**Kick-off: home computer with floppy disk drive and separate keyboard**

Families and schools still own large collections of game cartridges and 3.5-inch disks, and their old machines are wearing out. We will build them a new computer: 30,000 a year, at a factory cost of 150 euros or less, drive included.

**Place.** The main unit stands under a television or a 14-inch monitor of up to 10 kg. Without leads it may be 400 mm wide, 370 mm deep and 85 mm high. The keyboard may be 450 mm wide, with key tops no more than 36 mm above the desk. Both together: 7.5 kg at most.

**Media.** Two cartridges at once, from the front: 109 x 17 mm in section, 50 contacts at 2.54 mm. A third connection at the rear, seldom used. A cartridge held upside down must not reach the contacts. Empty slots must not stand open. Disks are 90 x 94 x 3.3 mm.

**Connections.** Front: on/off with a lamp, a reset that nobody hits by accident, two 9-pin joystick ports, the keyboard lead. Rear: RGB, PAL video, cassette recorder, 14-contact printer, second drive.

**Keys.** 19 mm pitch, with at least 3.5 mm travel on the typing keys. Number pad, cursor and function keys; the last two told apart by touch. Long keys go down level wherever they are struck.

**Power and safety.** Earthed 220 V, 50 Hz sockets; 50 W at most. The slots need +5, +12 and -12 V within 5%. Rooms up to 35 °C. No noise except the drive's. Top openings no wider than 4 mm. Plastics in the main unit: flame class V-0.

**Means.** We have board assembly, moulding, painting and final assembly in house, and a press shop with brakes. Regular suppliers do die casting, turning, extrusions, springs, plating, rubber, printing and cables, and we buy from the usual component catalogues.

## Design

**What has to fit across the front**

The monitor on top rules out cartridges through the lid, so everything goes in from the front. I first try stacking the drive over the slots. The ports need the lowest 31 mm, a slot with its closure about 29 mm more, and the drive is 31 mm high. That makes 91 mm before any cover, against 85 allowed. Side by side, two 110 mm openings and a 101.6 mm drive take 321.6 mm of the 400. I settle on 355 x 76 mm, with slots at the left, drive at the right and ports in a strip below.

One folded deck, 1 mm zinc-coated steel, carries the drive and turns up behind the slots as a rail. Pushing in a cartridge at about 1 N a contact gives 50 N. The sockets' board passes this through short posts to the rail, so the plastic front never feels it. One sheet also sets both sockets and the drive relative to each other.

The bezel's openings are 110 x 18 mm. Behind them a moulded guide narrows to 109.6 x 17.6 mm at the socket, which leaves 0.3 mm a side. The same guide serves the rear slot, so one mould makes all three. A rib in its lower corner stops an upside-down cartridge.

Loose caps for empty slots would get lost, so each front slot has a door that the cartridge swings inward. Its spring has 8 coils of 0.4 mm wire at 3.6 mm mean diameter, about 2.7 N mm per radian. Ninety degrees adds 4.2 N mm, or 0.2 N at the door's edge 23 mm from the pivot. Fully open, the door clears the cartridge by 2.5 mm; in use the spring rests its edge on it.

**A monitor on thin steel**

The cover is a painted 0.8 mm U. I design for 120 N, not just the 10 kg. Across 353 mm such a sheet sags too easily. A strip's sag goes with the cube of its span, so a support at x = -42, which leaves 219 mm, cuts it to about a quarter. Thickness alone would need about 1.3 mm, which is 0.56 kg more. A centre wall weighs about 0.12 kg, and it also ties the floor up beside the 1.05 kg transformer. It runs from deck to rear plate, with a flange under the cover from y = 84 to 190; behind that the sheet still spans 353 mm, so the load must be tried there too.

The chassis is one folded blank, floor and both sides. It needs no paint.

**Supply without a fan**

The full load is 5 V x 2.5 A + 12 V x 0.8 A = 22 W. Linear regulators would draw 10 V x 2.5 A + 20 V x 0.8 A = 41 W of direct current, or 51 W at the wall with an 80% transformer. That misses the limit, and the 5 V part alone would shed 12.5 W into a silent case. Two step-down regulators lose 2.5 and 1 W. They run from a single 16 V winding (16 x 1.41 - 2 = 20.6 V), and a small converter makes -12 V. With their losses the load is 25.6 W, and with the rectifier's 2 V x 1.24 A 28.1 W, or 47 VA at a power factor of 0.6. That leaves a 50 VA transformer 6%, on a guessed factor: if its winding carries over 3.1 A, a larger one must go in.

A spring clip holds both regulators on an extruded sink with nine 30 mm fins, 55 mm tall. Its fin area is 9 x 2 x 30 x 55 = 0.030 m². At 5 W/m²K, 3.5 W warms it 24 K. With about 8 K from sink to junction and 50 °C air inside, the junction sits near 82 °C, against 125 allowed. The fins stand upright between floor inlets and the cover's slots: 284 of 2 x 11 mm, 6,000 mm² open.

The steel case is earthed through the cord; for the painted cover this needs bare screw seats, which aren't in the model yet. Double insulation would ask for wide gaps round every mains part.

**Switching mains from the front**

A switch at the front would bring mains past the cartridge board, and one at the rear is out of reach behind the monitor. So the switch sits 150 mm back at the left wall, and a plastic rod carries the button's 3 mm stroke to it. The button is at z = 62, above the slot. There the switch's 30 mm bracket would reach z = 77, through the cover, so the switch sits at z = 50 and the rod cranks down 12 mm. A window in the rail guides it with 0.4 mm play a side.

Reset uses the same button moulding. Its face lies 3.5 mm behind the main front. A 3.5 mm guard surrounds it, level with the face. With a 2 mm guard the face would stand 1.5 mm proud, as much as its stroke, and a book pushed against it could reset the machine.

**Two storeys at the rear**

The rear slot (112 mm), second-drive opening (53), printer connector (44) and three DIN sockets (67) need 276 mm. The main board is 205 mm wide, since the supply fills the left. I put the video, printer and second-drive connections on a second board, 30 mm up on pillars, and the slot below it. The drive's is a keyed 34-pin header, 50.8 mm wide. It carries signals only, so a second drive needs its own supply. A screwed lid shuts the slot.

**Ninety keys in 450 mm**

Cursor keys between typing block and number pad would add a 57 mm pad to a 406 mm case. They go behind the number pad instead.

A typing switch with its cap stands 20.5 mm above the board, whose top is 11.5 mm above the desk: 32 mm. Tilting the field 5 degrees would lift the back row about 8 mm, past the limit, so the field stays flat.

The 77 typing switches travel 4 mm. The 13 function and cursor keys use low-profile switches hidden under the deck; their caps stand 5 and 8 mm above it, where typing keys stand 10. Space bar, left shift and return each have a cranked wire that makes both ends sink together.

**How it is made and goes together**

At 30,000 a year, moulds pay for every plastic piece: V-0 ABS in the main unit, ordinary ABS for the keyboard, acetal where a wire turns. They ask for even walls, draft and cored bosses. Large sheet parts are punched and then bent, with holes clear of the bends; keeper and switch bracket come off progressive dies. Drive, transformer, switches, sockets, cord and fasteners are bought.

Sink, power board, clip and transformer go into the chassis first, then switch and rod, centre wall, main board and video board. The loaded deck slides in from the front over the rod, and the power button is pressed on. Rear plate, lid, cord, front panel and cover follow. In the keyboard, the wires clip to the board before switches and caps, and the shells close round it.

**Against the memo**

- Main unit: met, 356 mm over the cover screws, 332 deep from button to cord bushing, 76 high (limits 400, 370, 85).
- Keyboard: met, 406 mm wide, key tops at 32 (limits 450, 36).
- Mass: I estimate 6.2 kg of the 7.5 allowed; to be weighed.
- Monitor: to be tested. I estimate 2.3 mm sag at 120 N; away from the cover's edges and the centre wall, the nearest part below is the cartridge board, 4.2 mm down. The cover is not made for someone leaning on one spot with 250 N: in proportion it would sag 4.8 mm, enough to reach the cartridge board. Mains enclosures are usually tested with just that, for clearance to the mains parts; the highest, transformer and switch, lie 11 mm down. The vents weaken the sheet above the transformer, so this is to be tested before release; should it fail, the sheet must be thicker, and each 0.1 mm adds 0.11 kg.
- Cartridges and disks: section met (109.6 x 17.6 mm at the tightest; disk mouth 92 x 4.2), and so are the contacts, 2 x 25 at 2.54. The upside-down stop is to be tested: it relies on a 4 x 4 x 12 mm rebate that I assume in the cartridge's nose. Check a real one before cutting the mould.
- Empty slots: met; the doors leave 0.6 mm at each end and don't seal.
- Connections: all provided, the second drive's without power. The guard stops a book pushed against the reset; whether the reset is safe from other accidental presses, and still easy to push on purpose, is to be tested. The 8-pin video sockets need our own leads.
- Keys: pitch 19 and typing travel 4 mm, met; function and cursor caps differ by 3 mm in height, so touch tells them apart, met. Level long keys: to be tested; twist and play in the wire may leave the far end about 0.6 mm behind.
- Power: met by the sums above, 28.1 / 0.8 = 35 W of 50, and rated at 40 W; rails, ripple and switching noise to be measured on the first board. The slots' 5% isn't shown: fixed regulators alone may be that far off when warm, so trimmed ones must replace them.
- 35 °C: to be tested, also with a flat-based monitor over the vents. The drive's own limit, often under 50 °C, must be checked against the air round it.
- Top openings: met, 2 mm wide of 4 allowed.
- V-0: met for our own mouldings; the bought parts' classes are to be checked.
- Noise: there is no fan; the transformer's hum is to be tested.
- Cost: not costed, so the 150 euros stay open until parts and work are priced. The shared guide and button, single winding and unpainted inner steel serve it.

The custom chips' pins must be checked against data sheets before boards are ordered, and the logic timing tried. I leave the clocks untrimmed: 30 ppm is 2.6 s a day.

All that is open above holds up the release, two tests first: the reset's, since you asked for a safe one, and the cover's at 250 N, for safety.

design.py (build123d, millimetres) builds the pieces and their assembly, and ends with product, the parts list, where each made piece names the folder of its shop programs. Its other words: bodies: what moves as one, the first standing still; joins: how the copies of a body hold; joints: a tree, each at 0 in the pose drawn; flexible: thin and springy; stops: copies that meet at the end of a range; loops: pins that close a linkage; springs: their two ends; cables: drawn only; order: each copy with the way it comes from, and how far; show: about six seconds of the product at work; along: threaded on before the wire is fixed; carries: the load of its use; yearly: how many are made in a year; spec: the ratings, loads, sizes and flows of such a product. Part 1 of 3:

FILE: design.py
"""Home computer with a floppy drive, two cartridge slots and a separate keyboard."""
import math

from build123d import *


# Bought units, as on their data sheets
PLUG_CEE_D = 39.5  # largest diameter
PLUG_CEE_NOSE = 36.8  # diameter of the part that enters the socket
PLUG_CEE_DEEP = 17.5  # how far it enters the socket's recess
PLUG_CEE_PIN = 4.8  # pin diameter
PLUG_CEE_PIN_L = 19  # pin length
PLUG_CEE_APART = 19  # pins, centre to centre
PLUG_CEE_EARTH_Y = 10  # hole for a French socket's earth pin, from the middle
PLUG_CEE_SLOT = 9  # width of the two channels for the socket's earth clips
PLUG_CEE_FLOOR = 15.2  # floor of those channels, from the middle; CEE 7/17 has them deep enough to take a French earth pin too
PLUG_CEE_STRIPS = 2  # earth contact strips
PLUG_CEE_BODY = 38  # length of the body behind its face
PLUG_CEE_GRIP = [22, 15]  # width and thickness at the cord's end
PLUG_CEE_SLEEVE = 24  # length of the bend relief
PLUG_CEE_RINGS = 5  # ribs of the bend relief
PLUG_CEE_SCREW = 0  # recess of the screw in the face, 0 if moulded
PLUG_CEE_CORD = 6.8  # cord diameter (rewireable: the hole for it)
PLUG_CEE_SHOWN = 60  # length of cord drawn; make it longer to lay the cord
RING_TERMINAL_HOLE = 4.3  # hole in the ring
RING_TERMINAL_B = 8  # ring's outer diameter
RING_TERMINAL_T = 0.75  # ring thickness
RING_TERMINAL_F = 7  # from the stud's axis to the sleeve
RING_TERMINAL_H = 10  # sleeve length
RING_TERMINAL_BARREL = 3.3  # barrel's outer diameter; its bore is BARREL - 2 T
RING_TERMINAL_BARRELL = 4.8  # barrel length
RING_TERMINAL_SLEEVE = 4.3  # sleeve diameter before crimping
HEXAGON_STANDOFF_MALE_M = 3  # both threads, major diameter
HEXAGON_STANDOFF_MALE_PITCH = 0.5  # thread pitch
HEXAGON_STANDOFF_MALE_L = 30  # length of the hexagon, the height that it gives
HEXAGON_STANDOFF_MALE_STUD = 6  # stud length
HEXAGON_STANDOFF_MALE_AF = 5.5  # width across flats
HEXAGON_STANDOFF_MALE_DEPTH = 6  # female thread depth

# Case
WIDTH, DEPTH, HEIGHT = 355, 325, 76
STEEL, COVER_T, BEND_R = 1, 0.8, 1
COVER_BOTTOM = 7
SEAT_D, SEAT_H, SEAT_Z = 10, 2.7, 20
SEAT_YS = (107, 285)
VENT_W, VENT_L, VENT_PITCH = 2, 11, (4, 15)
VENT_FIELDS = [(-122.5, 298.5, 22, 2), (-122.5, 223.5, 22, 4), (-122.5, 108.5, 22, 4), (-50, 253.5, 8, 8)]  # middle, columns, rows
FOOT_H = 6
FEET = [(x, y, FOOT_H) for x in (-150, 140) for y in (62, 295)]
SIDES = (-1, 1)

# Front panel
PANEL_D, PANEL_WALL, PANEL_BOTTOM, LIP = 34, 2.5, 3.5, 3
STEP_Y, STEP_Z = 7, 31
WINDOW_Z, WINDOW_H = 50.75, 31.5
BAND_X, BAND_W = -55, 232
DRIVE_X, DRIVE_W = 120, 101.6
BUTTON_W, BUTTON_H, BUTTON_L, STEM, STEM_SOCKET, STEM_IN = 14, 5.6, 12, 3.3, 3.21, 5
POWER_X, POWER_Z, POWER_FACE, POWER_TRAVEL = -161, 62, -1.5, 3
EARS, ROD_W, ROD_H, ROD_WALL = (17, 4, 4.5), 8, 5.6, 1.5
RESET_X, RESET_Z, RESET_FACE, RESET_TRAVEL = -6, 17, 3.5, 1.5
RESET_Y = RESET_FACE + BUTTON_L + 3
JOYSTICK_XS, JOYSTICK_Y, JOYSTICK_UP = (59, 110), 14, 6.3
LOCK_Y, JOYSTICK_LOCKS, PRINTER_LOCKS = 8.4, 25, 36  # the standard D and ribbon connectors' board locks: behind the flange, and apart
KEYPLUG_X, KEYPLUG_Y, KEYPLUG_L, DIN_UP = 154, 10, 44, 8
TAB_Y, TAB_Z, TAB_T, TAB_XS, TAB_FACE = 42, 67.5, 2, (-120, -55, 120), 176.4

# Cartridge slots for the standard 109 x 17 cartridge
SLOT_XS, SLOT_Z, SLOT_W, SLOT_H = (-114, 4), 45.5, 110, 18
BEZEL_FACE, BEZEL_THROAT, BEZEL_BACK, LEAD_IN = 1.5, 3.5, 4.5, (1.2, 0.8)
SILL_Z, SILL_T, STOP_W, STOP_Y = 33.8, 1.3, 27, 22
DOOR_T, PIVOT_D, PIVOT_Z, TONGUE_W, BEARING_W, DOOR_SWING = 2, 2.5, 58.5, 30, 3, 90
PIVOT_Y = BEZEL_BACK + DOOR_T
BEARING_X = (TONGUE_W + BEARING_W) / 2
WIRE, COIL_R, COIL_PITCH, COILS, COIL_X, LEG_UP, LEG_DOWN, LEG_LEAN, KNEE_R = 0.4, 1.8, 0.5, 8, 20.5, 7, 12, 40, 1
KEEPER_Y, SPRING_STOP = PIVOT_Y + PIVOT_D / 2 + 0.15, COIL_X + COILS * COIL_PITCH + 2.5
KEEPER_SCREWS = [(x, 69.3) for x in (-128, -55, 45)]
GUIDE_FRONT, GUIDE_ROOF, GUIDE_BACK, GUIDE_WALL = 15, 31, 58, 2
GUIDE_L, GUIDE_LUG, RAMP_L, MOUTH_FLARE, ROOF_FLARE = GUIDE_BACK - GUIDE_FRONT, 41, 8, 1.5, 2.8
GUIDE_SCREWS = [(x + s * GUIDE_LUG, SLOT_Z) for x in SLOT_XS for s in SIDES]
SOCKET_W, SOCKET_T, SOCKET_H = 72, 9.5, 15.5
RIB_X, RIB_T, RIB_H, RIB_L = 52.3, 1.4, 3, 14  # enters the rebate at the lower right of the cartridge's nose, taken as 4 x 4 x 12
LAMP, LAMP_SCREW, LAMP_PADS, LAMP_BOARD_Y = (-148, 62), (-140.5, 63), (-148, 69), 8.6

# Drive for the standard 90 x 94 x 3.3 disk; its fixing holes are the standard 94 x 70
DRIVE_FACE, DRIVE_FRONT, DRIVE_L, DRIVE_H = 3, 8, 150, 31
DISK_Z, DISK_SLOT, FINGER_GAP = 57.5, (92, 4.2), (51, 14)
EJECT_Z, EJECT, EJECT_FACE, EJECT_TRAVEL = 42.2, (41, 6.5), 0, 2.5
DRIVE_LAMP, DRIVE_LENS = (160, 42.4), (4.5, 2.5)
DRIVE_SCREWS = [(DRIVE_X + s * 47, y) for s in SIDES for y in (34, 104)]
BEZEL_SCREWS = [(DRIVE_X + s * 34, 13) for s in SIDES]

# Frame: the floor, side plates and transformer tray are one folded chassis, the rails and drive carrier one deck
FRAME_X = WIDTH / 2 - COVER_T - SEAT_H
FRAME_FRONT, FRAME_BACK, FRAME_TOP = PANEL_D + 1, DEPTH - 1, 73
FLOOR = FOOT_H + STEEL
DECK_Z, DECK_FRONT, DECK_BACK, WING_X, WING_FLANGE = 34, 16, 116, 64, 100
APRON_Z, APRON_END, APRON_LOW, APRON_STEP = 25, 142, 16, -30  # the deck's front flange clears the ports, and is deeper at the left
WALL_X, WALL_FLANGE, WALL_TOP, WALL_LOW, WALL_FEET = -42, 13.5, (84, 190), (31.5, 50), (68, 152)
WALL_SCREW_X, WALL_SCREW_ZS = WALL_X - 7.5, (22, 35)
WALL_SCREWS = [(WALL_SCREW_X, y) for y in WALL_FEET]
CLINCH = {3: (4.2, 6.3, 1.5), 4: (5.4, 7.9, 2)}  # standard self-clinching nuts: hole, body, height
DECK_SCREWS = [(-1, 42, 27), (-1, 54, 27), (1, 50, 27), (1, 90, 27)]  # side, y, z
REAR_SCREWS = [(s, 315, z) for s in SIDES for z in (20, 62)]
BRACKET_SCREWS = [(-1, 160, 42), (-1, 160, 58)]
TAB_SCREWS = [(s, TAB_Y, TAB_Z) for s in SIDES]
COVER_SCREWS = [(s, y, SEAT_Z) for s in SIDES for y in SEAT_YS]

# Boards: extent x0, x1, y0, y1, and where the leads plug in
PCB, LOW_POST, HIGH_POST, PILLAR = 1.6, 4, 8, HEXAGON_STANDOFF_MALE_L
MAIN, MAIN_Z = (-38, 167, 11, 321), FOOT_H + LOW_POST
MAIN_TOP = MAIN_Z + PCB
MAIN_SCREWS = [(-22, 40), (83, 40), (140, 40), (-32, 150), (161, 150), (62, 185)]
MAIN_PLUGS = {"rails": (-30, 205), "lamp": (-31, 73), "cartridge": (12, 78), "drive": (128, 172), "drive power": (85, 172), "ports": (128, 244)}
PILLARS = [(x, y) for x in (-32, 161) for y in (261, 314)]
VIDEO, VIDEO_Z = (-38, 167, 255, 321), MAIN_TOP + PILLAR
VIDEO_TOP, VIDEO_PLUG = VIDEO_Z + PCB, (126, 262)
POWER, POWER_BOARD_Z = (-168, -46, 165, 278), FOOT_H + HIGH_POST
POWER_TOP = POWER_BOARD_Z + PCB
POWER_SCREWS = [(-120, 171), (-52, 171), (-162, 272), (-52, 272)]
POWER_PLUGS = {"cord": (-156, 258), "switch": (-156, 243), "primary": (-147, 172), "secondary": (-84, 171), "rails": (-52, 215)}
CARTRIDGE, ROD_NOTCH = (-170, 60, 35.5, 71), (-146, 56)
CARTRIDGE_PLUG = (MAIN_PLUGS["cartridge"][0], 63.5)  # on the board's back, above the rail, and in line with the ribbon's other end
RAIL_Y = GUIDE_BACK + PCB + LOW_POST
LAMP_BOARD = (-152, -137, 59, 72)

# Supply and rear
TRANSFORMER, STACK, COIL_L, TRANSFORMER_FOOT = (-100, 115), 35, 63, 1.5
TRANSFORMER_SCREWS = [(TRANSFORMER[0] + a * 39, TRANSFORMER[1] + b * 20) for a in SIDES for b in SIDES]
SWITCH_Y, SWITCH_Z, SWITCH_L, SWITCH_STEM_L, SWITCH_THREAD = 150, 50, 26, 15, 2.5
SWITCH_SCREWS = [(POWER_X, SWITCH_Z + s * 10) for s in SIDES]
SINK_X, SINK_Y, SINK_H, SINK_BASE, FIN_T, FIN_L, FIN_PITCH, FINS = -98, 279, 55, 6, 2.4, 30, 12, 9
SINK_SCREWS = [(SINK_X + s * 3 * FIN_PITCH, SINK_Y + SINK_BASE / 2) for s in SIDES]
REGULATOR_XS = [SINK_X + s * 1.5 * FIN_PITCH for s in SIDES]
SINK_TAP, SINK_HOLE = 7, 9
PAD, PAD_R, PAD_T = (56, 21), 1, 0.25
CLIP_T, CLIP_Z, REGULATOR_T = 0.8, 49, 4.5
REGULATOR_Y = SINK_Y - PAD_T
REGULATOR_PINS, REGULATOR_HOLE = [(1.7 * k, -4.5 if k % 2 else -8.2) for k in range(-2, 3)], 1.1  # the standard staggered TO-220-5 legs, from the back of its tab
CORD_X, CORD_Z, CORD_HOLE, CORD_FLATS = -158, 40, 12, 10.8  # three cores; the standard hole for its bushing
MAINS_PLUG, PLUG_L = (20, 380, PLUG_CEE_D / 2), PLUG_CEE_BODY + PLUG_CEE_SLEEVE + PLUG_CEE_SHOWN
EARTH, LOCK_T = (-162, 285), 0.9  # the earth core has a screw of its own in the floor
PORT_Y, DIN_XS, PRINTER_X, PRINTER_UP, SECOND_DRIVE_X = FRAME_BACK - 1.5, (-14, 10, 34), 74, 7.5, 128
PRINTER_SCREWS = [(PRINTER_X + s * PRINTER_LOCKS / 2, VIDEO_TOP + PRINTER_UP) for s in SIDES]
REAR_SLOT_X, REAR_SLOT_Y, REAR_SLOT_UP = 70, PORT_Y - GUIDE_L, 11.5
REAR_SLOT_Z = MAIN_TOP + REAR_SLOT_UP
LUG_T, LUG_FOOT, LUG_SCREW = 8, 3, 12.5  # the rear socket's mounting lugs
SOCKET_SCREWS = [(REAR_SLOT_X + s * GUIDE_LUG, REAR_SLOT_Y - LUG_SCREW) for s in SIDES]
MAIN_HOLES = MAIN_SCREWS + PILLARS + SOCKET_SCREWS
LID_SCREWS = [(REAR_SLOT_X + s * 62, REAR_SLOT_Z) for s in SIDES]

# Keyboard, about the middle of its front edge
KEYBOARD = Pos(-10.5, -339, 0)
KB_W, KB_D, KB_WALL, KB_FOOT, SEAM_Z, KB_DECK = 406, 196, 2, 3.5, 15.5, 22
KB_PROFILE = [(0, 19), (18, KB_DECK), (164, KB_DECK), (180, 28), (KB_D, 28)]
KB_RIM, KB_INSET = 16.8, 7
KB_BOARD, KB_BOARD_TOP, KB_PLUG = (-192, 192, 18, 186), 11.5, (67, 180)
KB_SCREWS = [(x, y) for x in (-180, -60, 60, 180) for y in (24, 165)]
KB_RIBS, KB_SCREW_SEAT = (53.5, 72.5, 110.5, 145.5), 7.9
KB_FEET = [(s * 165, y, KB_FOOT) for s in SIDES for y in (24, 172)]
CABLE_X, CABLE_NECK, SLEEVE_IN = 67, 6, 6.6
CABLE_Z = KB_RIM + CABLE_NECK / 2
U, KEY_X, KEY_Y, KEY_TRAVEL = 19, -188, 44, 4
SKIRT_Z, CAP_Z, CAP_GAP, CAP_LEAN, CAP_WALL, CAP_ROOF, DISH = 10.3, 20.5, 0.4, 2.8, 1.2, 1.8, 0.5
CROSS, CROSS_ROOT, CROSS_TOP, CROSS_IN = (4, 1.2), 11.6, 15.2, 2.9  # the standard MX cross stem
LOW_TRAVEL, LOW_BODY, LOW_ROOT, LOW_TOP = 3.2, 5.3, 5.6, 8.6  # the standard low-profile switch with that cross, which lies under the deck
SWITCH_HOLES = {  # the standard MX and Choc V2 board patterns: the contacts' holes and places, then post and pegs (x, y, d)
    "Key": (1.5, [(-3.81, 2.54), (2.54, 5.08)], [(0, 0, 4), (-5.08, 0, 1.7), (5.08, 0, 1.7)]),
    "Low": (1.2, [(0, 5.9), (5, 3.8)], [(0, 0, 5), (-5, -5.15, 1.6)]),
}
LOW_CAPS = {"Function cap": (15.5, 0.8, 0), "Up cap": (18.5, 2.5, 1.3), "Side cap": (18.5, 2.5, 1.3)}  # top, the flanks' bevel, and how much more at the pad's rim
LOW_SKIRT_Z, SHOULDER_Z, LOW_ROOF = 9, 12, 1.4
FUNCTION_ROW, FUNCTION_D = 5.75, 12
CURSOR, CURSOR_W, CURSOR_D, CURSOR_IN, CURSOR_ANGLE = (160, 138), 57, 44, 7, 32
CURSOR_UP, CURSOR_SIDE = 11, 18  # the switches, from the pad's middle
LONG_KEYS = {"Space bar": (54.5, 0), "Shift cap": (11, 0), "Return cap": (11, 90)}  # each has a levelling wire: its eyes from the switch, and its turn
LEVEL_D, LEVEL_ARM, LEVEL_Z, LEVEL_OUT, LEVEL_TIP, LEVEL_R, EYE_W, EYE_Z = 1.2, 9.5, 3.5, 2.7, 4.9, 1.5, 6, 7.5
HOOK_T, HOOK_R, HOOK_BASE, POST_Y, POST_H, LEG_Y, LEG_T, BARB, LEG_HOLE, LEG_HOLE_Y = 1.6, 1.8, 1.5, 4.8, 9, 6.8, 1, 0.5, 3, 5.55
LOCK_LAMP = (9, 0)
UNITS = {"Tab cap": 1.5, "Lock cap": 1.5, "Function cap": 1.5, "Control cap": 1.75, "Shift cap": 2.25, "Space bar": 7.5}
LIGHT, DARK = ["Light cap"], ["Dark cap"]
ROWS = [  # row, start in key widths, caps
    (0, 1.25, ["Lock cap", *DARK, "Space bar", *DARK * 3]),
    (1, 0, ["Shift cap", *LIGHT * 10, "Control cap", *LIGHT]),
    (2, 0, ["Control cap", *LIGHT * 12]),
    (3, 0, ["Tab cap", *LIGHT * 12]),
    (4, 0, DARK + LIGHT * 13 + DARK),
    (FUNCTION_ROW, 0, ["Function cap"] * 5),
    (FUNCTION_ROW, 9, ["Function cap"] * 4),
    *[(row, 15.8, LIGHT * 3 + DARK) for row in range(4)],
]
KEYS = [(cap, KEY_X + U * (start + sum(UNITS.get(c, 1) for c in caps[:i]) + UNITS.get(cap, 1) / 2), KEY_Y + U * row, 0) for row, start, caps in ROWS for i, cap in enumerate(caps)]
KEYS += [("Return cap", KEY_X + 14.375 * U, KEY_Y + 2.5 * U, 0)]
KEYS += [("Up cap", CURSOR[0], CURSOR[1] + s * CURSOR_UP, 90 - 90 * s) for s in SIDES]
KEYS += [("Side cap", CURSOR[0] + s * CURSOR_SIDE, CURSOR[1], 90 - 90 * s) for s in SIDES]
KINDS = ["Low" if cap in LOW_CAPS else "Key" for cap, *_ in KEYS]  # each key's switch
LINKS = {cap: Location((x, y, KB_BOARD_TOP), LONG_KEYS[cap][1]) for cap, x, y, turn in KEYS if cap in LONG_KEYS}
HOOKS = [link * Pos(s * LONG_KEYS[cap][0], 0) for cap, link in LINKS.items() for s in SIDES]
HOOK_HOLES = [tuple((hook * Pos(0, s * LEG_HOLE_Y)).position)[:2] for hook in HOOKS for s in SIDES]
LEVEL_REACH, LEVEL_SLOPE = math.hypot(LEVEL_ARM, EYE_Z - LEVEL_Z), math.degrees(math.atan2(EYE_Z - LEVEL_Z, LEVEL_ARM))

CUT = Mode.SUBTRACT
UP, DOWN, FORWARD, BACK, LEFT = (0, 0, 1), (0, 0, -1), (0, -1, 0), (0, 1, 0), (-1, 0, 0)
FROM_BASE = (Align.CENTER, Align.CENTER, Align.MIN)


def front(y):
    """The plane at depth y, with x to the right and z upward; it faces the viewer."""
    return Plane.XZ.offset(-y)


def facing(point, way):
    return Plane(point, z_dir=way).location


def on_walls(screws, x=FRAME_X, way=1):
    """Places on the side walls, facing outward, or with -1 inward."""
    return [facing((side * x, y, z), (side * way, 0, 0)) for side, y, z in screws]


def block(x0, x1, y0, y1, z0, z1, mode=Mode.ADD):
    with Locations(((x0 + x1) / 2, (y0 + y1) / 2, (z0 + z1) / 2)):
        Box(abs(x1 - x0), abs(y1 - y0), abs(z1 - z0), mode=mode)


def drill(places, d, depth):
    with Locations(*places):
        Cylinder(d / 2, depth, align=(Align.CENTER, Align.CENTER, Align.MAX), mode=CUT)


def outline(plane, w, h, r, at=(0, 0)):
    """A rounded rectangle to loft from."""
    with BuildSketch(plane) as section, Locations(at):
        RectangleRounded(w, h, r)
    return section.sketch


def nut_holes(nuts):
    """Each place is on the face that the nut sits on."""
    for d, places in nuts.items():
        drill(places, CLINCH[d][0], STEEL)


def folded(plane, corners, length, t=STEEL, r=BEND_R):
    """Sheet bent along the given middle line."""
    with BuildPart() as sheet:
        with BuildSketch(plane):
            with BuildLine():
                FilletPolyline(*corners, radius=r + t / 2)
            trace(line_width=t)
        extrude(amount=length, dir=plane.z_dir)
    return sheet.part


# ---- Case


def make_cover():
    x, top = (WIDTH - COVER_T) / 2, HEIGHT - COVER_T / 2
    with BuildPart() as cover:
        add(folded(front(DEPTH), [(-x, COVER_BOTTOM), (-x, top), (x, top), (x, COVER_BOTTOM)], DEPTH - PANEL_D - 0.3, COVER_T))
        with BuildSketch(Plane.XY.offset(HEIGHT)):
            for fx, fy, columns, rows in VENT_FIELDS:
                with Locations((fx, fy)), GridLocations(*VENT_PITCH, columns, rows):
                    SlotOverall(VENT_L, VENT_W, rotation=90)
        extrude(amount=-COVER_T, mode=CUT)
        with Locations(*on_walls(COVER_SCREWS, FRAME_X)):
            Cone(SEAT_D / 2, SEAT_D / 2 + SEAT_H, SEAT_H, align=FROM_BASE)
        with Locations(*on_walls(COVER_SCREWS, FRAME_X + COVER_T)):
            Cone(SEAT_D / 2, SEAT_D / 2 + SEAT_H, SEAT_H, align=FROM_BASE, mode=CUT)
        drill(on_walls(COVER_SCREWS, FRAME_X + COVER_T), 4.5, COVER_T)
    return cover.part


def wall_ends(front_y, back_y, way=-1):
    """Places at the centre wall's two end screws, facing outward, or with 1 inward."""
    return [facing((WALL_SCREW_X, y, z), (0, -side * way, 0)) for side, y, z in zip(SIDES, (front_y, back_y), WALL_SCREW_ZS)]


def sheet_nuts():
    """The clinch nuts of each sheet piece, by thread size."""
    inner = FRAME_X - STEEL
    return {
        "Chassis": {3: on_walls(TAB_SCREWS, inner, -1) + [Pos(x, TAB_Y, FLOOR) for x in TAB_XS], 4: on_walls(COVER_SCREWS, inner, -1) + [facing((x, y, FOOT_H), DOWN) for x, y in [*TRANSFORMER_SCREWS, EARTH]]},
        "Deck": {3: on_walls(DECK_SCREWS, inner - STEEL, -1)},
        "Rear plate": {3: on_walls(REAR_SCREWS, inner - STEEL, -1) + [facing((x, FRAME_BACK - STEEL, z), FORWARD) for x, z in LID_SCREWS]},
        "Switch bracket": {3: on_walls(BRACKET_SCREWS, inner - STEEL, -1)},
        "Centre wall": {3: [Pos(x, y, FLOOR + STEEL) for x, y in WALL_SCREWS] + wall_ends(DECK_FRONT + 2 * STEEL, FRAME_BACK - 2 * STEEL, 1)},
    }

def make_chassis():
    x, z = FRAME_X - STEEL / 2, FLOOR - STEEL / 2
    with BuildPart() as chassis:
        add(folded(front(FRAME_BACK), [(-x, FRAME_TOP), (-x, z), (x, z), (x, FRAME_TOP)], FRAME_BACK - FRAME_FRONT))
        with BuildSketch(Plane.XY.offset(FLOOR)):
            with Locations((TRANSFORMER[0], 72), (SINK_X, 235), (SINK_X, 303), (65, 110), (65, 210)), GridLocations(6, 0, 12, 1):
                SlotOverall(20, 2.5, rotation=90)  # air inlets
        extrude(amount=-STEEL, mode=CUT)
        with BuildSketch(Plane.XY.offset(FLOOR)), Locations((EARTH[0], EARTH[1] + RING_TERMINAL_F + RING_TERMINAL_H / 2)):
            SlotOverall(RING_TERMINAL_H + 2, 3.5, rotation=90)  # takes the earth terminal's sleeve, and keeps it from turning
        extrude(amount=-STEEL, mode=CUT)
        drill([(x, y, FLOOR) for x, y in MAIN_HOLES + POWER_SCREWS], 4.2, STEEL)
        drill([(x, y, FLOOR) for x, y in SINK_SCREWS + WALL_SCREWS] + on_walls(DECK_SCREWS + REAR_SCREWS + BRACKET_SCREWS), 3.4, STEEL)
        nut_holes(sheet_nuts()["Chassis"])
    return chassis.part


def make_deck():  # carries the drive and the centre wall's front end, and backs the cartridge board
    x, z, flat, rail = FRAME_X - 1.5 * STEEL, DECK_Z - STEEL / 2, FRAME_X - 2 * STEEL - BEND_R, RAIL_Y - STEEL - BEND_R
    y, edge = DECK_FRONT + STEEL / 2, DECK_FRONT + 3
    with BuildPart() as deck:
        block(-flat, WING_X, edge, rail - 1, DECK_Z - STEEL, DECK_Z)
        block(WING_X, flat - 0.5, edge, DECK_BACK, DECK_Z - STEEL, DECK_Z)
        for side, back in ((-1, rail - 1), (1, WING_FLANGE)):
            add(folded(front(back), [(side * (x - 5), z), (side * x, z), (side * x, 22)], back - edge))
        add(folded(Plane.YZ.offset(2 - flat), [(y + 5, z), (y, z), (y, APRON_Z)], flat + APRON_END - 2))
        block(2 - flat, APRON_STEP, DECK_FRONT, DECK_FRONT + STEEL, APRON_LOW, APRON_Z)
        add(folded(Plane.YZ.offset(2 - flat), [(rail - 5, z), (RAIL_Y - STEEL / 2, z), (RAIL_Y - STEEL / 2, ROD_NOTCH[1])], flat + WING_X - 5))
        block(2 - flat, POWER_X + 8, RAIL_Y - STEEL, RAIL_Y, ROD_NOTCH[1], POWER_Z + 7)
        with BuildSketch(front(RAIL_Y)), Locations((POWER_X, POWER_Z)):
            RectangleRounded(ROD_W + 0.8, ROD_H + 0.8, 0.5)  # guides the power rod
        extrude(amount=STEEL, mode=CUT)
        drill([(x, y, DECK_Z) for x, y in DRIVE_SCREWS] + wall_ends(DECK_FRONT, FRAME_BACK)[:1], 3.4, STEEL)
        drill([facing((x, RAIL_Y, z), BACK) for x, z in GUIDE_SCREWS], 4.2, STEEL)
        nut_holes(sheet_nuts()["Deck"])
    return deck.part


def make_centre_wall():  # a beam from deck to rear plate: it props the cover, and holds the floor up beside the transformer
    edge, low, top = WALL_X - WALL_FLANGE, FLOOR + 3, HEIGHT - COVER_T - STEEL / 2
    ends, (y0, y1), (z0, z1) = (DECK_FRONT + 1.5 * STEEL, FRAME_BACK - 1.5 * STEEL), WALL_TOP, WALL_LOW
    with BuildPart() as wall:
        with BuildSketch(Plane.YZ.offset(WALL_X)):
            Polygon((ends[0] + 2.5, low), (ends[1] - 2.5, low), (ends[1] - 2.5, z1), (y1 + 2, z1), (y1 + 2, top - 2.5), (y0 - 2, top - 2.5), (y0 - 2, z0), (ends[0] + 2.5, z0), align=None)
        extrude(amount=STEEL / 2, both=True)
        add(folded(front(y1), [(WALL_X, top - 5), (WALL_X, top), (edge, top)], y1 - y0))
        for y in WALL_FEET:
            add(folded(front(y + 8), [(WALL_X, low + 3), (WALL_X, FLOOR + STEEL / 2), (edge, FLOOR + STEEL / 2)], 16))
        for side, y, z in zip(SIDES, ends, WALL_SCREW_ZS):
            add(folded(Plane.XY.offset(z - 8), [(WALL_X, y - side * 5), (WALL_X, y), (edge, y)], 16))
        nut_holes(sheet_nuts()["Centre wall"])
    return wall.part


def make_rear_plate():
    x, y, flat, top = FRAME_X - 1.5 * STEEL, FRAME_BACK - STEEL / 2, FRAME_X - 2 * STEEL - BEND_R, HEIGHT - COVER_T - 0.2
    with BuildPart() as plate:
        add(folded(Plane.XY.offset(FLOOR + 3), [(-x, y - 15), (-x, y), (x, y), (x, y - 15)], top - FLOOR - 6))
        add(folded(Plane.YZ.offset(2 - flat), [(y - 6.5, FLOOR + STEEL / 2), (y, FLOOR + STEEL / 2), (y, FLOOR + 8)], 2 * flat - 4))
        add(folded(Plane.YZ.offset(2 - flat), [(y, top - 8), (y, top - STEEL / 2), (y - 9, top - STEEL / 2)], 2 * flat - 4))
        with BuildSketch(front(FRAME_BACK)):
            with Locations((SINK_X, 42)), GridLocations(5, 22, 18, 2):
                SlotOverall(17, 2.5, rotation=90)
            with Locations(*[(x, VIDEO_TOP + DIN_UP) for x in DIN_XS]):
                Circle(8.5)
            for x, z, w, h in ((PRINTER_X, VIDEO_TOP + PRINTER_UP, 28, 14), (SECOND_DRIVE_X, VIDEO_TOP + 4.5, 53, 11), (REAR_SLOT_X, REAR_SLOT_Z, SLOT_W + 2, SLOT_H + 1)):
                with Locations((x, z)):
                    RectangleRounded(w, h, 1)
        extrude(amount=STEEL, mode=CUT)
        with BuildSketch(Plane((CORD_X, FRAME_BACK, CORD_Z), (1, 0, 0), FORWARD)):
            Circle(CORD_HOLE / 2)
            Rectangle(CORD_HOLE, CORD_FLATS, mode=Mode.INTERSECT)  # the cord bushing's hole with two flats
        extrude(amount=STEEL, mode=CUT)
        drill(standing(PRINTER_SCREWS, FRAME_BACK, BACK) + wall_ends(DECK_FRONT, FRAME_BACK)[1:], 3.4, STEEL)
        nut_holes(sheet_nuts()["Rear plate"])
    return plate.part


def make_slot_lid():  # shuts the third cartridge slot
    with BuildPart() as lid:
        with BuildSketch():
            RectangleRounded(134, 24, 3)
        extrude(amount=2)
        with BuildSketch():
            RectangleRounded(SLOT_W + 0.4, SLOT_H - 0.6, 2)
            RectangleRounded(SLOT_W - 2, SLOT_H - 3, 0.8, mode=CUT)
        extrude(amount=-3)
        drill([(x - REAR_SLOT_X, 0, 2) for x, z in LID_SCREWS], 3.4, 2)
    return lid.part


# ---- Front


def panel_body(inset):
    """The stepped outside of the front panel, or with an inset the room inside."""
    with BuildPart() as body:
        with BuildSketch(front(PANEL_D)), Locations((0, (HEIGHT + PANEL_BOTTOM) / 2)):
            RectangleRounded(WIDTH - 2 * inset, HEIGHT - PANEL_BOTTOM - 2 * inset, 1.2 if inset else 2.2)
        extrude(amount=PANEL_D - inset, taper=1)
        with BuildSketch(Plane.YZ):
            y, z, low = STEP_Y + inset, STEP_Z + inset, PANEL_BOTTOM + 0.4 * inset
            Polygon((-1, -1), (y + 4 + low + 1, -1), (y, low + 4), (y, z - 0.2), (-1, z), align=None)
        extrude(amount=WIDTH, both=True, mode=CUT)
        if not inset:
            fillet(body.faces().sort_by(Axis.Y)[0].edges(), 1)
    return body.part


def make_front_panel():
    back, middle = TAB_Y + 5, (HEIGHT + PANEL_BOTTOM) / 2
    with BuildPart() as panel:
        add(panel_body(0))
        add(panel_body(PANEL_WALL), mode=CUT)
        with BuildSketch(front(PANEL_D)), Locations((0, middle)):  # the cover rests on this lip
            RectangleRounded(WIDTH - 2, HEIGHT - PANEL_BOTTOM - 2, 1.5)
            RectangleRounded(WIDTH - 2 * PANEL_WALL, HEIGHT - PANEL_BOTTOM - 2 * PANEL_WALL, 1.2, mode=CUT)
        extrude(amount=-LIP)
        with BuildSketch(front(PANEL_D)), Locations(*[(x, FOOT_H - TAB_T / 2) for x in TAB_XS]):  # tabs under the floor
            Rectangle(12, TAB_T)
        extrude(amount=PANEL_D - back, taper=0.55)
        with BuildSketch(front(PANEL_WALL)), Locations(*[(s * (FRAME_X + 1.25), TAB_Z) for s in SIDES]):  # tabs beside the walls
            Rectangle(3.1, 13)
        extrude(amount=PANEL_WALL - back, taper=0.55)
        with BuildSketch(front(KEEPER_Y)), Locations(*KEEPER_SCREWS):
            Circle(2.8)
            Rectangle(2, 4.5, align=(Align.CENTER, Align.MIN))
        extrude(amount=KEEPER_Y - PANEL_WALL, taper=-0.5)
        drill([facing((x, KEEPER_Y, z), BACK) for x, z in KEEPER_SCREWS], 1.7, KEEPER_Y - 1.8)
        with BuildSketch(front(STEP_Y)), Locations((RESET_X, RESET_Z)):
            RectangleRounded(BUTTON_W + 4.5, BUTTON_H + 4.5, 1)  # guard round the reset button
        extrude(amount=STEP_Y - RESET_FACE, taper=3)  # level with the button's face
        with BuildSketch(front(PANEL_WALL)):
            for x, w in ((BAND_X, BAND_W), (DRIVE_X, DRIVE_W - 0.6)):
                with Locations((x, WINDOW_Z)):
                    RectangleRounded(w, WINDOW_H, 0.8)
        extrude(amount=PANEL_WALL, mode=CUT)
        with BuildSketch(front(STEP_Y + PANEL_WALL)):
            with Locations((RESET_X, RESET_Z)):
                RectangleRounded(BUTTON_W + 1, BUTTON_H + 1, 0.8)
            with Locations((KEYPLUG_X, MAIN_TOP + DIN_UP)):
                Circle(8.8)
            with Locations(*[(x, MAIN_TOP + JOYSTICK_UP) for x in JOYSTICK_XS]):
                add(d_shape(24, 13))
        extrude(amount=PANEL_WALL + STEP_Y - RESET_FACE, taper=-1, mode=CUT)
        drill([(x, TAB_Y, FOOT_H) for x in TAB_XS], 3.4, TAB_T)
        with Locations(*on_walls(TAB_SCREWS, TAB_FACE)):
            CounterSinkHole(1.7, 3.4, PANEL_WALL, 90)
    return panel.part


def d_shape(w, h):
    """The outline of a D connector, wide side up."""
    with BuildSketch() as shape:
        Trapezoid(w, h, 80, rotation=180)
        fillet(shape.vertices(), h / 4)
    return shape.sketch


def make_cartridge_bezel():
    with BuildPart() as bezel:
        with BuildSketch(front(PANEL_WALL)), Locations((BAND_X, WINDOW_Z)):
            RectangleRounded(BAND_W - 0.4, WINDOW_H - 0.4, 0.6)
        extrude(amount=PANEL_WALL - BEZEL_FACE)
        block(BAND_X - BAND_W / 2 - 2, BAND_X + BAND_W / 2 + 2, PANEL_WALL, BEZEL_BACK, SILL_Z, WINDOW_Z + WINDOW_H / 2 - 0.2)  # flange
        with BuildSketch(front(BEZEL_BACK)), Locations((BAND_X, SILL_Z)):  # a sill stiffens the bar under the slots
            Rectangle(BAND_W - 4, SILL_T, align=(Align.CENTER, Align.MIN))
        extrude(amount=BEZEL_BACK - GUIDE_FRONT + 0.5, taper=0.55)
        with BuildSketch(front(KEEPER_Y)):  # bearings for the doors
            with Locations(*[(x + s * BEARING_X, PIVOT_Z - 2.8) for x in SLOT_XS for s in SIDES]):
                Rectangle(BEARING_W - 0.6, 10, align=(Align.CENTER, Align.MIN))
        extrude(amount=KEEPER_Y - BEZEL_BACK, taper=-1)
        with BuildSketch(Plane.YZ), Locations((PIVOT_Y + 2, PIVOT_Z)):
            SlotCenterToCenter(4, PIVOT_D + 0.3)
        extrude(amount=WIDTH, both=True, mode=CUT)
        with BuildSketch(front(LAMP_BOARD_Y)), Locations(LAMP_SCREW):
            Circle(2.3)
        extrude(amount=LAMP_BOARD_Y - BEZEL_BACK, taper=-1)
        drill([facing((LAMP_SCREW[0], LAMP_BOARD_Y, LAMP_SCREW[1]), BACK)], 1.7, 5.5)
        with BuildSketch(front(BEZEL_BACK)):
            with Locations(*[(x, SLOT_Z) for x in SLOT_XS]):
                RectangleRounded(SLOT_W, SLOT_H, 0.8)
            with Locations((POWER_X, POWER_Z)):
                RectangleRounded(BUTTON_W + 0.5, BUTTON_H + 0.5, 0.8)
            with Locations(LAMP):
                Circle(1.6)
        extrude(amount=BEZEL_BACK, mode=CUT)
        for x in SLOT_XS:  # lead-ins for the cartridges, and at the back for the power button
            loft([outline(front(BEZEL_THROAT), SLOT_W, SLOT_H, 0.8, (x, SLOT_Z)), outline(front(BEZEL_FACE), SLOT_W + 2 * LEAD_IN[0], SLOT_H + 2 * LEAD_IN[1], 1.2, (x, SLOT_Z))], mode=CUT)
        loft([outline(front(y), BUTTON_W + play, BUTTON_H + play, 0.8, (POWER_X, POWER_Z)) for y, play in ((BEZEL_THROAT, 0.5), (BEZEL_BACK, 2))], mode=CUT)
    return bezel.part


def make_door():
    """About its pivot, which lies along x."""
    top, bottom = SLOT_Z + SLOT_H / 2 + 0.5 - PIVOT_Z, SLOT_Z - SLOT_H / 2 - 0.8 - PIVOT_Z
    with BuildPart() as door:
        block(0.6 - SLOT_W / 2, SLOT_W / 2 - 0.6, -DOOR_T, 0, bottom, top)
        block(-TONGUE_W / 2, TONGUE_W / 2, -DOOR_T, 0, top, 0)
        with BuildSketch(Plane.YZ.offset(-BEARING_X - BEARING_W / 2)):
            Circle(PIVOT_D / 2)
        extrude(amount=BEARING_X + BEARING_W / 2 + COIL_X + COILS * COIL_PITCH + 3)
    return door.part


def make_door_spring():
    a, length = math.radians(LEG_LEAN), (COILS + LEG_LEAN / 360) * COIL_PITCH
    leave = Vector(length, -COIL_R * math.cos(a), -COIL_R * math.sin(a))
    knee = leave + Vector(0, math.sin(a), -math.cos(a)) * ((WIRE / 2 - leave.Y) / math.sin(a))
    with BuildPart() as spring:
        with BuildSketch(Plane.YZ.offset(-WIRE / 2)):
            Circle(COIL_R + WIRE / 2)
            Circle(COIL_R - WIRE / 2, mode=CUT)
        extrude(amount=length + WIRE)
        with Locations((0.02, 0.02 - COIL_R, 0)):
            Cylinder(WIRE / 2 - 0.01, LEG_UP, align=FROM_BASE)
        with BuildLine() as leg:
            FilletPolyline(leave, knee, (length, WIRE / 2, -LEG_DOWN), radius=KNEE_R)
        with BuildSketch(Plane(leave, z_dir=knee - leave)):
            Circle(WIRE / 2 - 0.01)
        sweep(path=leg.line)
    return spring.part


def make_keeper():  # holds the bezel in the panel and the doors in their bearings
    with BuildPart() as keeper:
        with BuildSketch(front(KEEPER_Y + STEEL)):
            with Locations((-135.5, PIVOT_Z + 3)):
                Rectangle(187, 11.3, align=Align.MIN)
            for x in SLOT_XS:
                with Locations(*[(x + at, PIVOT_Z - 1.5) for at in (-BEARING_X - 0.2, BEARING_X + 0.2, SPRING_STOP)]):  # the third finger keeps the spring on its pin
                    Rectangle(BEARING_W, 5, align=(Align.CENTER, Align.MIN))
            with Locations(*KEEPER_SCREWS):
                Circle(1.3, mode=CUT)
        extrude(amount=STEEL)
        y, z = KEEPER_Y + STEEL / 2, PIVOT_Z + STEEL / 2
        for x in SLOT_XS:  # the open door lies against this tongue
            add(folded(Plane.YZ.offset(x - STOP_W / 2), [(y, z + 4), (y, z), (STOP_Y, z)], STOP_W))
    return keeper.part


def make_guide():  # about the socket's foot; the cartridge comes from +z
    w, h, roof, level = SLOT_W - 0.4, SLOT_H - 0.4, GUIDE_BACK - GUIDE_ROOF, Plane.XY.offset
    with BuildPart() as guide:
        with BuildSketch():
            RectangleRounded(w + 2 * GUIDE_WALL, h + 2 * GUIDE_WALL, 2.5)
        extrude(amount=GUIDE_L, taper=-0.6)
        loft([outline(level(roof - RAMP_L), w + 1, h + 2 * GUIDE_WALL, 1), outline(level(roof), w + 1.4, h + 2 * ROOF_FLARE, 1, (0, 1))])  # the roof's lip
        with BuildSketch(level(GUIDE_WALL)):
            RectangleRounded(w, h, 0.6)
        extrude(amount=GUIDE_L, taper=-0.6, mode=CUT)
        loft([outline(level(GUIDE_L - RAMP_L), w, h, 0.6), outline(level(GUIDE_L), w + 2 * MOUTH_FLARE, h + 2 * MOUTH_FLARE, 2)], mode=CUT)
        loft([outline(level(roof - RAMP_L), w - 0.4, h, 0.6), outline(level(roof), w, h + ROOF_FLARE, 0.6, (0, ROOF_FLARE / 2))], mode=CUT)
        block(-SLOT_W, SLOT_W, SLOT_H / 2 - 2, SLOT_H, roof, GUIDE_L, CUT)  # room for the open door
        with BuildSketch(level(GUIDE_WALL)), Locations((RIB_X, -h / 2 - 0.5)):  # stops a cartridge that is upside down before its contacts meet
            Rectangle(RIB_T, RIB_H + 0.5, align=(Align.CENTER, Align.MIN))
        extrude(amount=RIB_L, taper=0.55)
        Box(SOCKET_W + 0.4, SOCKET_T + 0.4, 2 * GUIDE_WALL, mode=CUT)
        drill([(s * GUIDE_LUG, 0, GUIDE_WALL) for s in SIDES], 3.4, GUIDE_WALL)
    return guide.part


def make_drive_bezel():
    top = DECK_Z + DRIVE_H
    with BuildPart() as bezel:
        with BuildSketch(front(DRIVE_FRONT)), Locations((DRIVE_X, DECK_Z)):
            Rectangle(DRIVE_W, DRIVE_H + 2, align=(Align.CENTER, Align.MIN))
        extrude(amount=DRIVE_FRONT - DRIVE_FACE, taper=1)
        with BuildSketch(front(DRIVE_FRONT)), Locations((DRIVE_X, DECK_Z + 2)):
            Rectangle(DRIVE_W - 4, DRIVE_H - 2, align=(Align.CENTER, Align.MIN))
        extrude(amount=DRIVE_FRONT - DRIVE_FACE - 2, taper=1, mode=CUT)
        with BuildSketch(front(DRIVE_FRONT)), Locations(*[(x, top + 1) for x, y in BEZEL_SCREWS]):
            Rectangle(8, 2)
        extrude(amount=-9, taper=0.55)
        drill([(x, y, top + 2) for x, y in BEZEL_SCREWS], 2.4, 2)
        with BuildSketch(front(DRIVE_FACE)):
            with Locations((DRIVE_X, DISK_Z)):
                RectangleRounded(*DISK_SLOT, 0.5)
                RectangleRounded(*FINGER_GAP, 0.5)
            with Locations((DRIVE_X, EJECT_Z)):
                RectangleRounded(EJECT[0] + 1, EJECT[1] + 1, 0.5)
            with Locations(DRIVE_LAMP):
                Rectangle(*DRIVE_LENS)
        extrude(amount=-2, mode=CUT)
    return bezel.part


def make_button():
    """Its face lies at z = BUTTON_L; the socket takes the standard 3.3 square switch stem."""
    with BuildPart() as button:
        with BuildSketch():
            RectangleRounded(BUTTON_W, BUTTON_H, 0.7)
        extrude(amount=BUTTON_L, taper=0.6)
        fillet(button.faces().sort_by(Axis.Z)[-1].edges(), 0.4)
        with BuildSketch():  # ears keep it behind its opening
            Rectangle(*EARS[:2])
        extrude(amount=EARS[2], taper=0.6)
        Box(STEM_SOCKET, STEM_SOCKET, STEM_IN, align=FROM_BASE, mode=CUT)
        with BuildSketch(Plane.XY.offset(STEM_IN)):
            Rectangle(2.2, 2.2)
        extrude(amount=BUTTON_L - STEM_IN - 1.5, taper=0.6, mode=CUT)
        with BuildSketch(), GridLocations(8.6, 0, 2, 1):
            Rectangle(3, 3.2)
        extrude(amount=BUTTON_L - 1.5, taper=0.6, mode=CUT)
    return button.part


def make_rod():  # an H section, about the plane x = POWER_X
    tip, end = POWER_FACE + BUTTON_L - STEM_IN, SWITCH_Y - SWITCH_STEM_L + STEM_IN
    with BuildPart() as rod:
        for high, inset, start, mode in ((ROD_H, 0, 0, Mode.ADD), (ROD_H - 2 * ROD_WALL, 2, ROD_WALL / 2, CUT)):
            with BuildSketch(Plane.YZ.offset(start)):
                with BuildLine():
                    FilletPolyline((tip + 6 + inset, POWER_Z), (78, POWER_Z), (106, SWITCH_Z), (end - 7 - inset, SWITCH_Z), radius=20)
                trace(line_width=high)
            extrude(amount=ROD_W / 2, taper=0.6 if mode == Mode.ADD else -0.6, mode=mode)
        mirror(about=Plane.YZ)
        block(-STEM / 2, STEM / 2, tip, tip + 7, POWER_Z - STEM / 2, POWER_Z + STEM / 2)
        with Locations(facing((0, end, SWITCH_Z), FORWARD)):
            Cylinder(3.6, 7.5, align=FROM_BASE)
        with BuildSketch(front(end)), Locations((0, SWITCH_Z)):
            Rectangle(STEM_SOCKET, STEM_SOCKET)
        extrude(amount=STEM_IN, mode=CUT)
    return rod.part

# ---- Supply


def make_switch_bracket():
    x, y = 1.5 * STEEL - FRAME_X, SWITCH_Y - STEEL / 2
    with BuildPart() as bracket:
        add(folded(Plane.XY.offset(SWITCH_Z - 15), [(POWER_X + 9, y), (x, y), (x, y + 17)], 30))
        drill([facing((x, SWITCH_Y, z), BACK) for x, z in SWITCH_SCREWS], 3.4, STEEL)
        drill([facing((POWER_X, SWITCH_Y, SWITCH_Z), BACK)], 9, STEEL)
        nut_holes(sheet_nuts()["Switch bracket"])
    return bracket.part


def sink_section():
    with BuildSketch() as section:
        Rectangle((FINS - 1) * FIN_PITCH + FIN_T, SINK_BASE, align=(Align.CENTER, Align.MIN))
        with GridLocations(FIN_PITCH, 0, FINS, 1):
            Rectangle(FIN_T, SINK_BASE + FIN_L, align=(Align.CENTER, Align.MIN))
        fillet(section.vertices(), 0.9)
    return section.sketch


def make_heat_sink():
    with BuildPart() as sink:
        extrude(sink_section(), SINK_H)
        drill([facing((x - SINK_X, y - SINK_Y, 0), DOWN) for x, y in SINK_SCREWS], 3, SINK_TAP)
        drill([facing((x - SINK_X, y - SINK_Y, 0), DOWN) for x, y in SINK_SCREWS], 2.5, SINK_HOLE)
        drill([facing((x - SINK_X, 0, CLIP_Z - FLOOR), FORWARD) for x in REGULATOR_XS], 3, SINK_BASE)
    return sink.part


def make_thermal_pad():
    with BuildPart() as pad:
        with BuildSketch():
            RectangleRounded(*PAD, PAD_R)
        extrude(amount=PAD_T)
    return pad.part


def make_regulator_clip():  # two fingers press the regulators onto the sink
    back, face = SINK_Y - CLIP_T / 2, SINK_Y - PAD_T - REGULATOR_T - CLIP_T / 2
    with BuildPart() as clip:
        block(SINK_X - 24, SINK_X + 24, SINK_Y - CLIP_T, SINK_Y, CLIP_Z - 4, CLIP_Z + 5)
        for x in REGULATOR_XS:
            add(folded(Plane.YZ.offset(x - 5), [(back, CLIP_Z), (back, CLIP_Z - 7), (face, CLIP_Z - 17), (face, POWER_TOP + 7)], 10, CLIP_T, 4 * CLIP_T))
        drill([facing((x, SINK_Y, CLIP_Z), BACK) for x in REGULATOR_XS], 3.4, CLIP_T)
    return clip.part


# ---- Bare boards


def board(extent, holes, d=3.2, notch=None, pins=()):
    x0, x1, y0, y1 = extent
    with BuildPart() as bare:
        with BuildSketch():
            with Locations((x0, y0)):
                Rectangle(x1 - x0, y1 - y0, align=Align.MIN)
            if notch:
                with Locations(notch):
                    Rectangle(x1 - x0, y1 - y0, align=(Align.MAX, Align.MIN), mode=CUT)
            for size, places in ((d, holes), *pins):
                with Locations(*places):
                    Circle(size / 2, mode=CUT)
        extrude(amount=PCB)
    return bare.part


def make_main_board():
    return board(MAIN, MAIN_HOLES + [(x + s * JOYSTICK_LOCKS / 2, JOYSTICK_Y + LOCK_Y) for x in JOYSTICK_XS for s in SIDES])


def make_video_board():
    return board(VIDEO, PILLARS + [(x, FRAME_BACK - STEEL - LOCK_Y) for x, z in PRINTER_SCREWS])


def make_power_board():
    return board(POWER, POWER_SCREWS, pins=[(REGULATOR_HOLE, [(x + px, REGULATOR_Y + py) for x in REGULATOR_XS for px, py in REGULATOR_PINS])])


def make_cartridge_board():
    return board(CARTRIDGE, GUIDE_SCREWS, notch=ROD_NOTCH)


def make_lamp_board():
    return board(LAMP_BOARD, [LAMP_SCREW], 2.4, pins=[(0.9, [(LAMP[0] + s * 1.27, LAMP[1]) for s in SIDES])])


def make_keyboard_board():
    holes = [(LEG_HOLE, HOOK_HOLES)]
    for kind, (size, pins, pegs) in SWITCH_HOLES.items():
        for px, py, d in [(*pin, size) for pin in pins] + pegs:
            holes.append((d, [(x + px, y + py) for (cap, x, y, turn), k in zip(KEYS, KINDS) if k == kind]))
    return board(KB_BOARD, KB_SCREWS, pins=holes)


# ---- Keyboard


def shell_body(inset):
    """The outside of the upper shell, or with an inset the room inside."""
    with BuildPart() as body:
        with BuildSketch(Plane.XY.offset(SEAM_Z)), Locations((0, KB_D / 2)):
            RectangleRounded(KB_W - 2 * inset, KB_D - 2 * inset, 5 - inset)
        extrude(amount=20, taper=2)
        with BuildSketch(Plane.YZ) as side:
            Polygon((0, 0), (KB_D, 0), *[(y, z - inset) for y, z in KB_PROFILE[::-1]], align=None)
            fillet(side.vertices().filter_by_position(Axis.X, 1, KB_D - 1), 20)
        extrude(amount=KB_W, both=True, mode=Mode.INTERSECT)
        if not inset:
            walls = [f for f in body.faces() if abs(f.normal_at().Z) < 0.1]
            tops = [f for f in body.faces() if f.normal_at().Z > 0.5]
            fillet([e for f in tops for e in f.edges() if any(e in w.edges() for w in walls)], 2)
    return body.part


def cap_outline(cap, rim=0):
    """The corners of a key's cell, about its switch. rim: what is taken off all round the cursor pad."""
    right, back = CURSOR_W / 2 - rim, CURSOR_D / 2 - rim
    seam = CURSOR_IN + back * math.tan(math.radians(CURSOR_ANGLE))
    if cap == "Return cap":
        return [(x * U, y * U) for x, y in ((-0.625, -1), (0.625, -1), (0.625, 1), (-0.875, 1), (-0.875, 0), (-0.625, 0))]
    if cap == "Up cap":
        return [(x, y - CURSOR_UP) for x, y in ((-CURSOR_IN, 0), (CURSOR_IN, 0), (seam, back), (-seam, back))]
    if cap == "Side cap":
        return [(x - CURSOR_SIDE, y) for x, y in ((CURSOR_IN, 0), (seam, -back), (right, -back), (right, back), (seam, back))]
    w, d = UNITS.get(cap, 1) * U / 2, (FUNCTION_D if cap == "Function cap" else U) / 2
    return [(-w, -d), (w, -d), (w, d), (-w, d)]


def key_wells():
    with BuildSketch() as wells:
        for row, start, caps in ROWS:
            with Locations((KEY_X + U * start - 0.2, KEY_Y + U * row)):
                Rectangle(U * sum(UNITS.get(c, 1) for c in caps) + 0.4, FUNCTION_D + 0.4 if row == FUNCTION_ROW else U + 1.2, align=(Align.MIN, Align.CENTER))
        with Locations((KEY_X + 15 * U + 0.2, KEY_Y + 2.5 * U)):
            Rectangle(2 * U, 2 * U, align=(Align.MAX, Align.CENTER))
        with Locations(CURSOR):
            Rectangle(CURSOR_W + 0.4, CURSOR_D + 0.4)
    return wells.sketch


def make_upper_shell():
    with BuildPart() as shell:
        add(shell_body(0))
        add(shell_body(KB_WALL), mode=CUT)
        with BuildSketch(Plane.XY.offset(KB_BOARD_TOP)):
            with Locations(*KB_SCREWS):
                Circle(3)
        extrude(amount=KB_DECK - KB_BOARD_TOP - 0.2, taper=-1)
        drill([facing((x, y, KB_BOARD_TOP), DOWN) for x, y in KB_SCREWS], 2.3, KB_DECK - 0.7 * KB_WALL - KB_BOARD_TOP)
        with BuildSketch(Plane.XY.offset(KB_DECK)):
            add(key_wells())
        extrude(amount=-KB_WALL, mode=CUT)
        with BuildSketch(front(KB_D)), Locations((CABLE_X, CABLE_Z)):
            Circle(CABLE_NECK / 2)
            Polygon((-CABLE_NECK / 2, 0), (-CABLE_NECK / 2 - 0.3, -6), (CABLE_NECK / 2 + 0.3, -6), (CABLE_NECK / 2, 0), align=None)
        extrude(amount=2 * KB_WALL, mode=CUT)
    return shell.part


def tray_body(inset):
    """The outside of the lower shell, which nests in the upper, or with an inset the room inside."""
    rim = KB_WALL + 0.3 + inset
    with BuildPart() as body:
        for z, more in ((KB_FOOT + inset, KB_INSET - inset), (KB_RIM - 2.5 + inset / 3, 0.05), (KB_RIM, 0)):
            with BuildSketch(Plane.XY.offset(z)), Locations((0, KB_D / 2)):
                RectangleRounded(KB_W - 2 * (rim + more), KB_D - 2 * (rim + more), 4 - inset)
        loft(ruled=True)
    return body.part


def make_lower_shell():
    floor, under = KB_FOOT + KB_WALL, KB_BOARD_TOP - PCB
    with BuildPart() as shell:
        add(tray_body(0))
        add(tray_body(KB_WALL), mode=CUT)
        with BuildSketch(Plane.XY.offset(under)):  # the board lies on these bosses and ribs
            with Locations(*KB_SCREWS):
                Circle(4.8)
        extrude(amount=floor - under, taper=-1)
        with BuildSketch(Plane.XY.offset(under)):
            with Locations(*[(0, y) for y in KB_RIBS]):
                Rectangle(KB_BOARD[1] - KB_BOARD[0] - 10, 1)
        extrude(amount=floor - under, taper=-1)
        with BuildSketch(Plane.XY.offset(KB_SCREW_SEAT)), Locations(*KB_SCREWS):
            Circle(3.2)
        extrude(amount=KB_FOOT - KB_SCREW_SEAT, taper=-1, mode=CUT)
        drill([(x, y, under) for x, y in KB_SCREWS], 3.2, under)
    return shell.part


def cap_section(cap, z, inset, r, rim=0):
    with BuildSketch(Plane.XY.offset(z)) as section:
        Polygon(*cap_outline(cap, rim), align=None)
        offset(amount=-inset, kind=Kind.INTERSECTION)
        fillet(section.vertices(), r)
    return section.sketch


def cross(less=0):
    with BuildSketch() as shape:
        Rectangle(CROSS[0] - less, CROSS[1] - less)
        Rectangle(CROSS[1] - less, CROSS[0] - less)
    return shape.sketch


def stem_bosses(places, stem_top, ceiling, taper=1):
    """Hang from a cap's ceiling, and grip the stem's cross."""
    with BuildPart() as bosses:
        with BuildSketch(Plane.XY.offset(stem_top - CROSS_IN)), Locations(*places):
            Circle(2.8)
        extrude(amount=ceiling - stem_top + CROSS_IN, taper=-taper)
        with BuildSketch(Plane.XY.offset(stem_top)), Locations(*places):
            add(cross(0.04))
        extrude(amount=-CROSS_IN, mode=CUT)
        with BuildSketch(Plane.XY.offset(stem_top)), Locations(*places):
            Circle(0.8)  # cores the boss
        extrude(amount=ceiling - stem_top, taper=0.6, mode=CUT)
    return bosses.part


def make_cap(cap):
    """A hollow cap as it stands on its switch; z = 0 is the top of the board."""
    ceiling, half = CAP_Z - CAP_ROOF, max(x for x, y in cap_outline(cap)) - CAP_GAP - CAP_LEAN
    apart, turn = LONG_KEYS.get(cap, (0, 0))
    sockets = sorted({(0, k * apart) if turn else (k * apart, 0) for k in (-1, 0, 1)})
    with BuildPart() as key:
        loft([cap_section(cap, SKIRT_Z, CAP_GAP, 0.8), cap_section(cap, CAP_Z, CAP_GAP + CAP_LEAN, 1.2)], ruled=True)
        if cap not in ("Space bar", "Return cap"):
            r = (half**2 + DISH**2) / (2 * DISH) + 2
            with Locations((0, 0, CAP_Z - DISH + r)):
                Cylinder(r + 0.1, 2 * U, rotation=(90, 0, 0), mode=CUT)
        inner = CAP_GAP + CAP_WALL
        loft([cap_section(cap, SKIRT_Z, inner, 0.4), cap_section(cap, ceiling, inner + CAP_LEAN * (ceiling - SKIRT_Z) / (CAP_Z - SKIRT_Z), 0.4)], ruled=True, mode=CUT)
        add(stem_bosses(sockets, CROSS_TOP, ceiling))
        if cap == "Lock cap":
            drill([(*LOCK_LAMP, CAP_Z)], 2, CAP_ROOF)  # window for the lock lamp
    return key.part
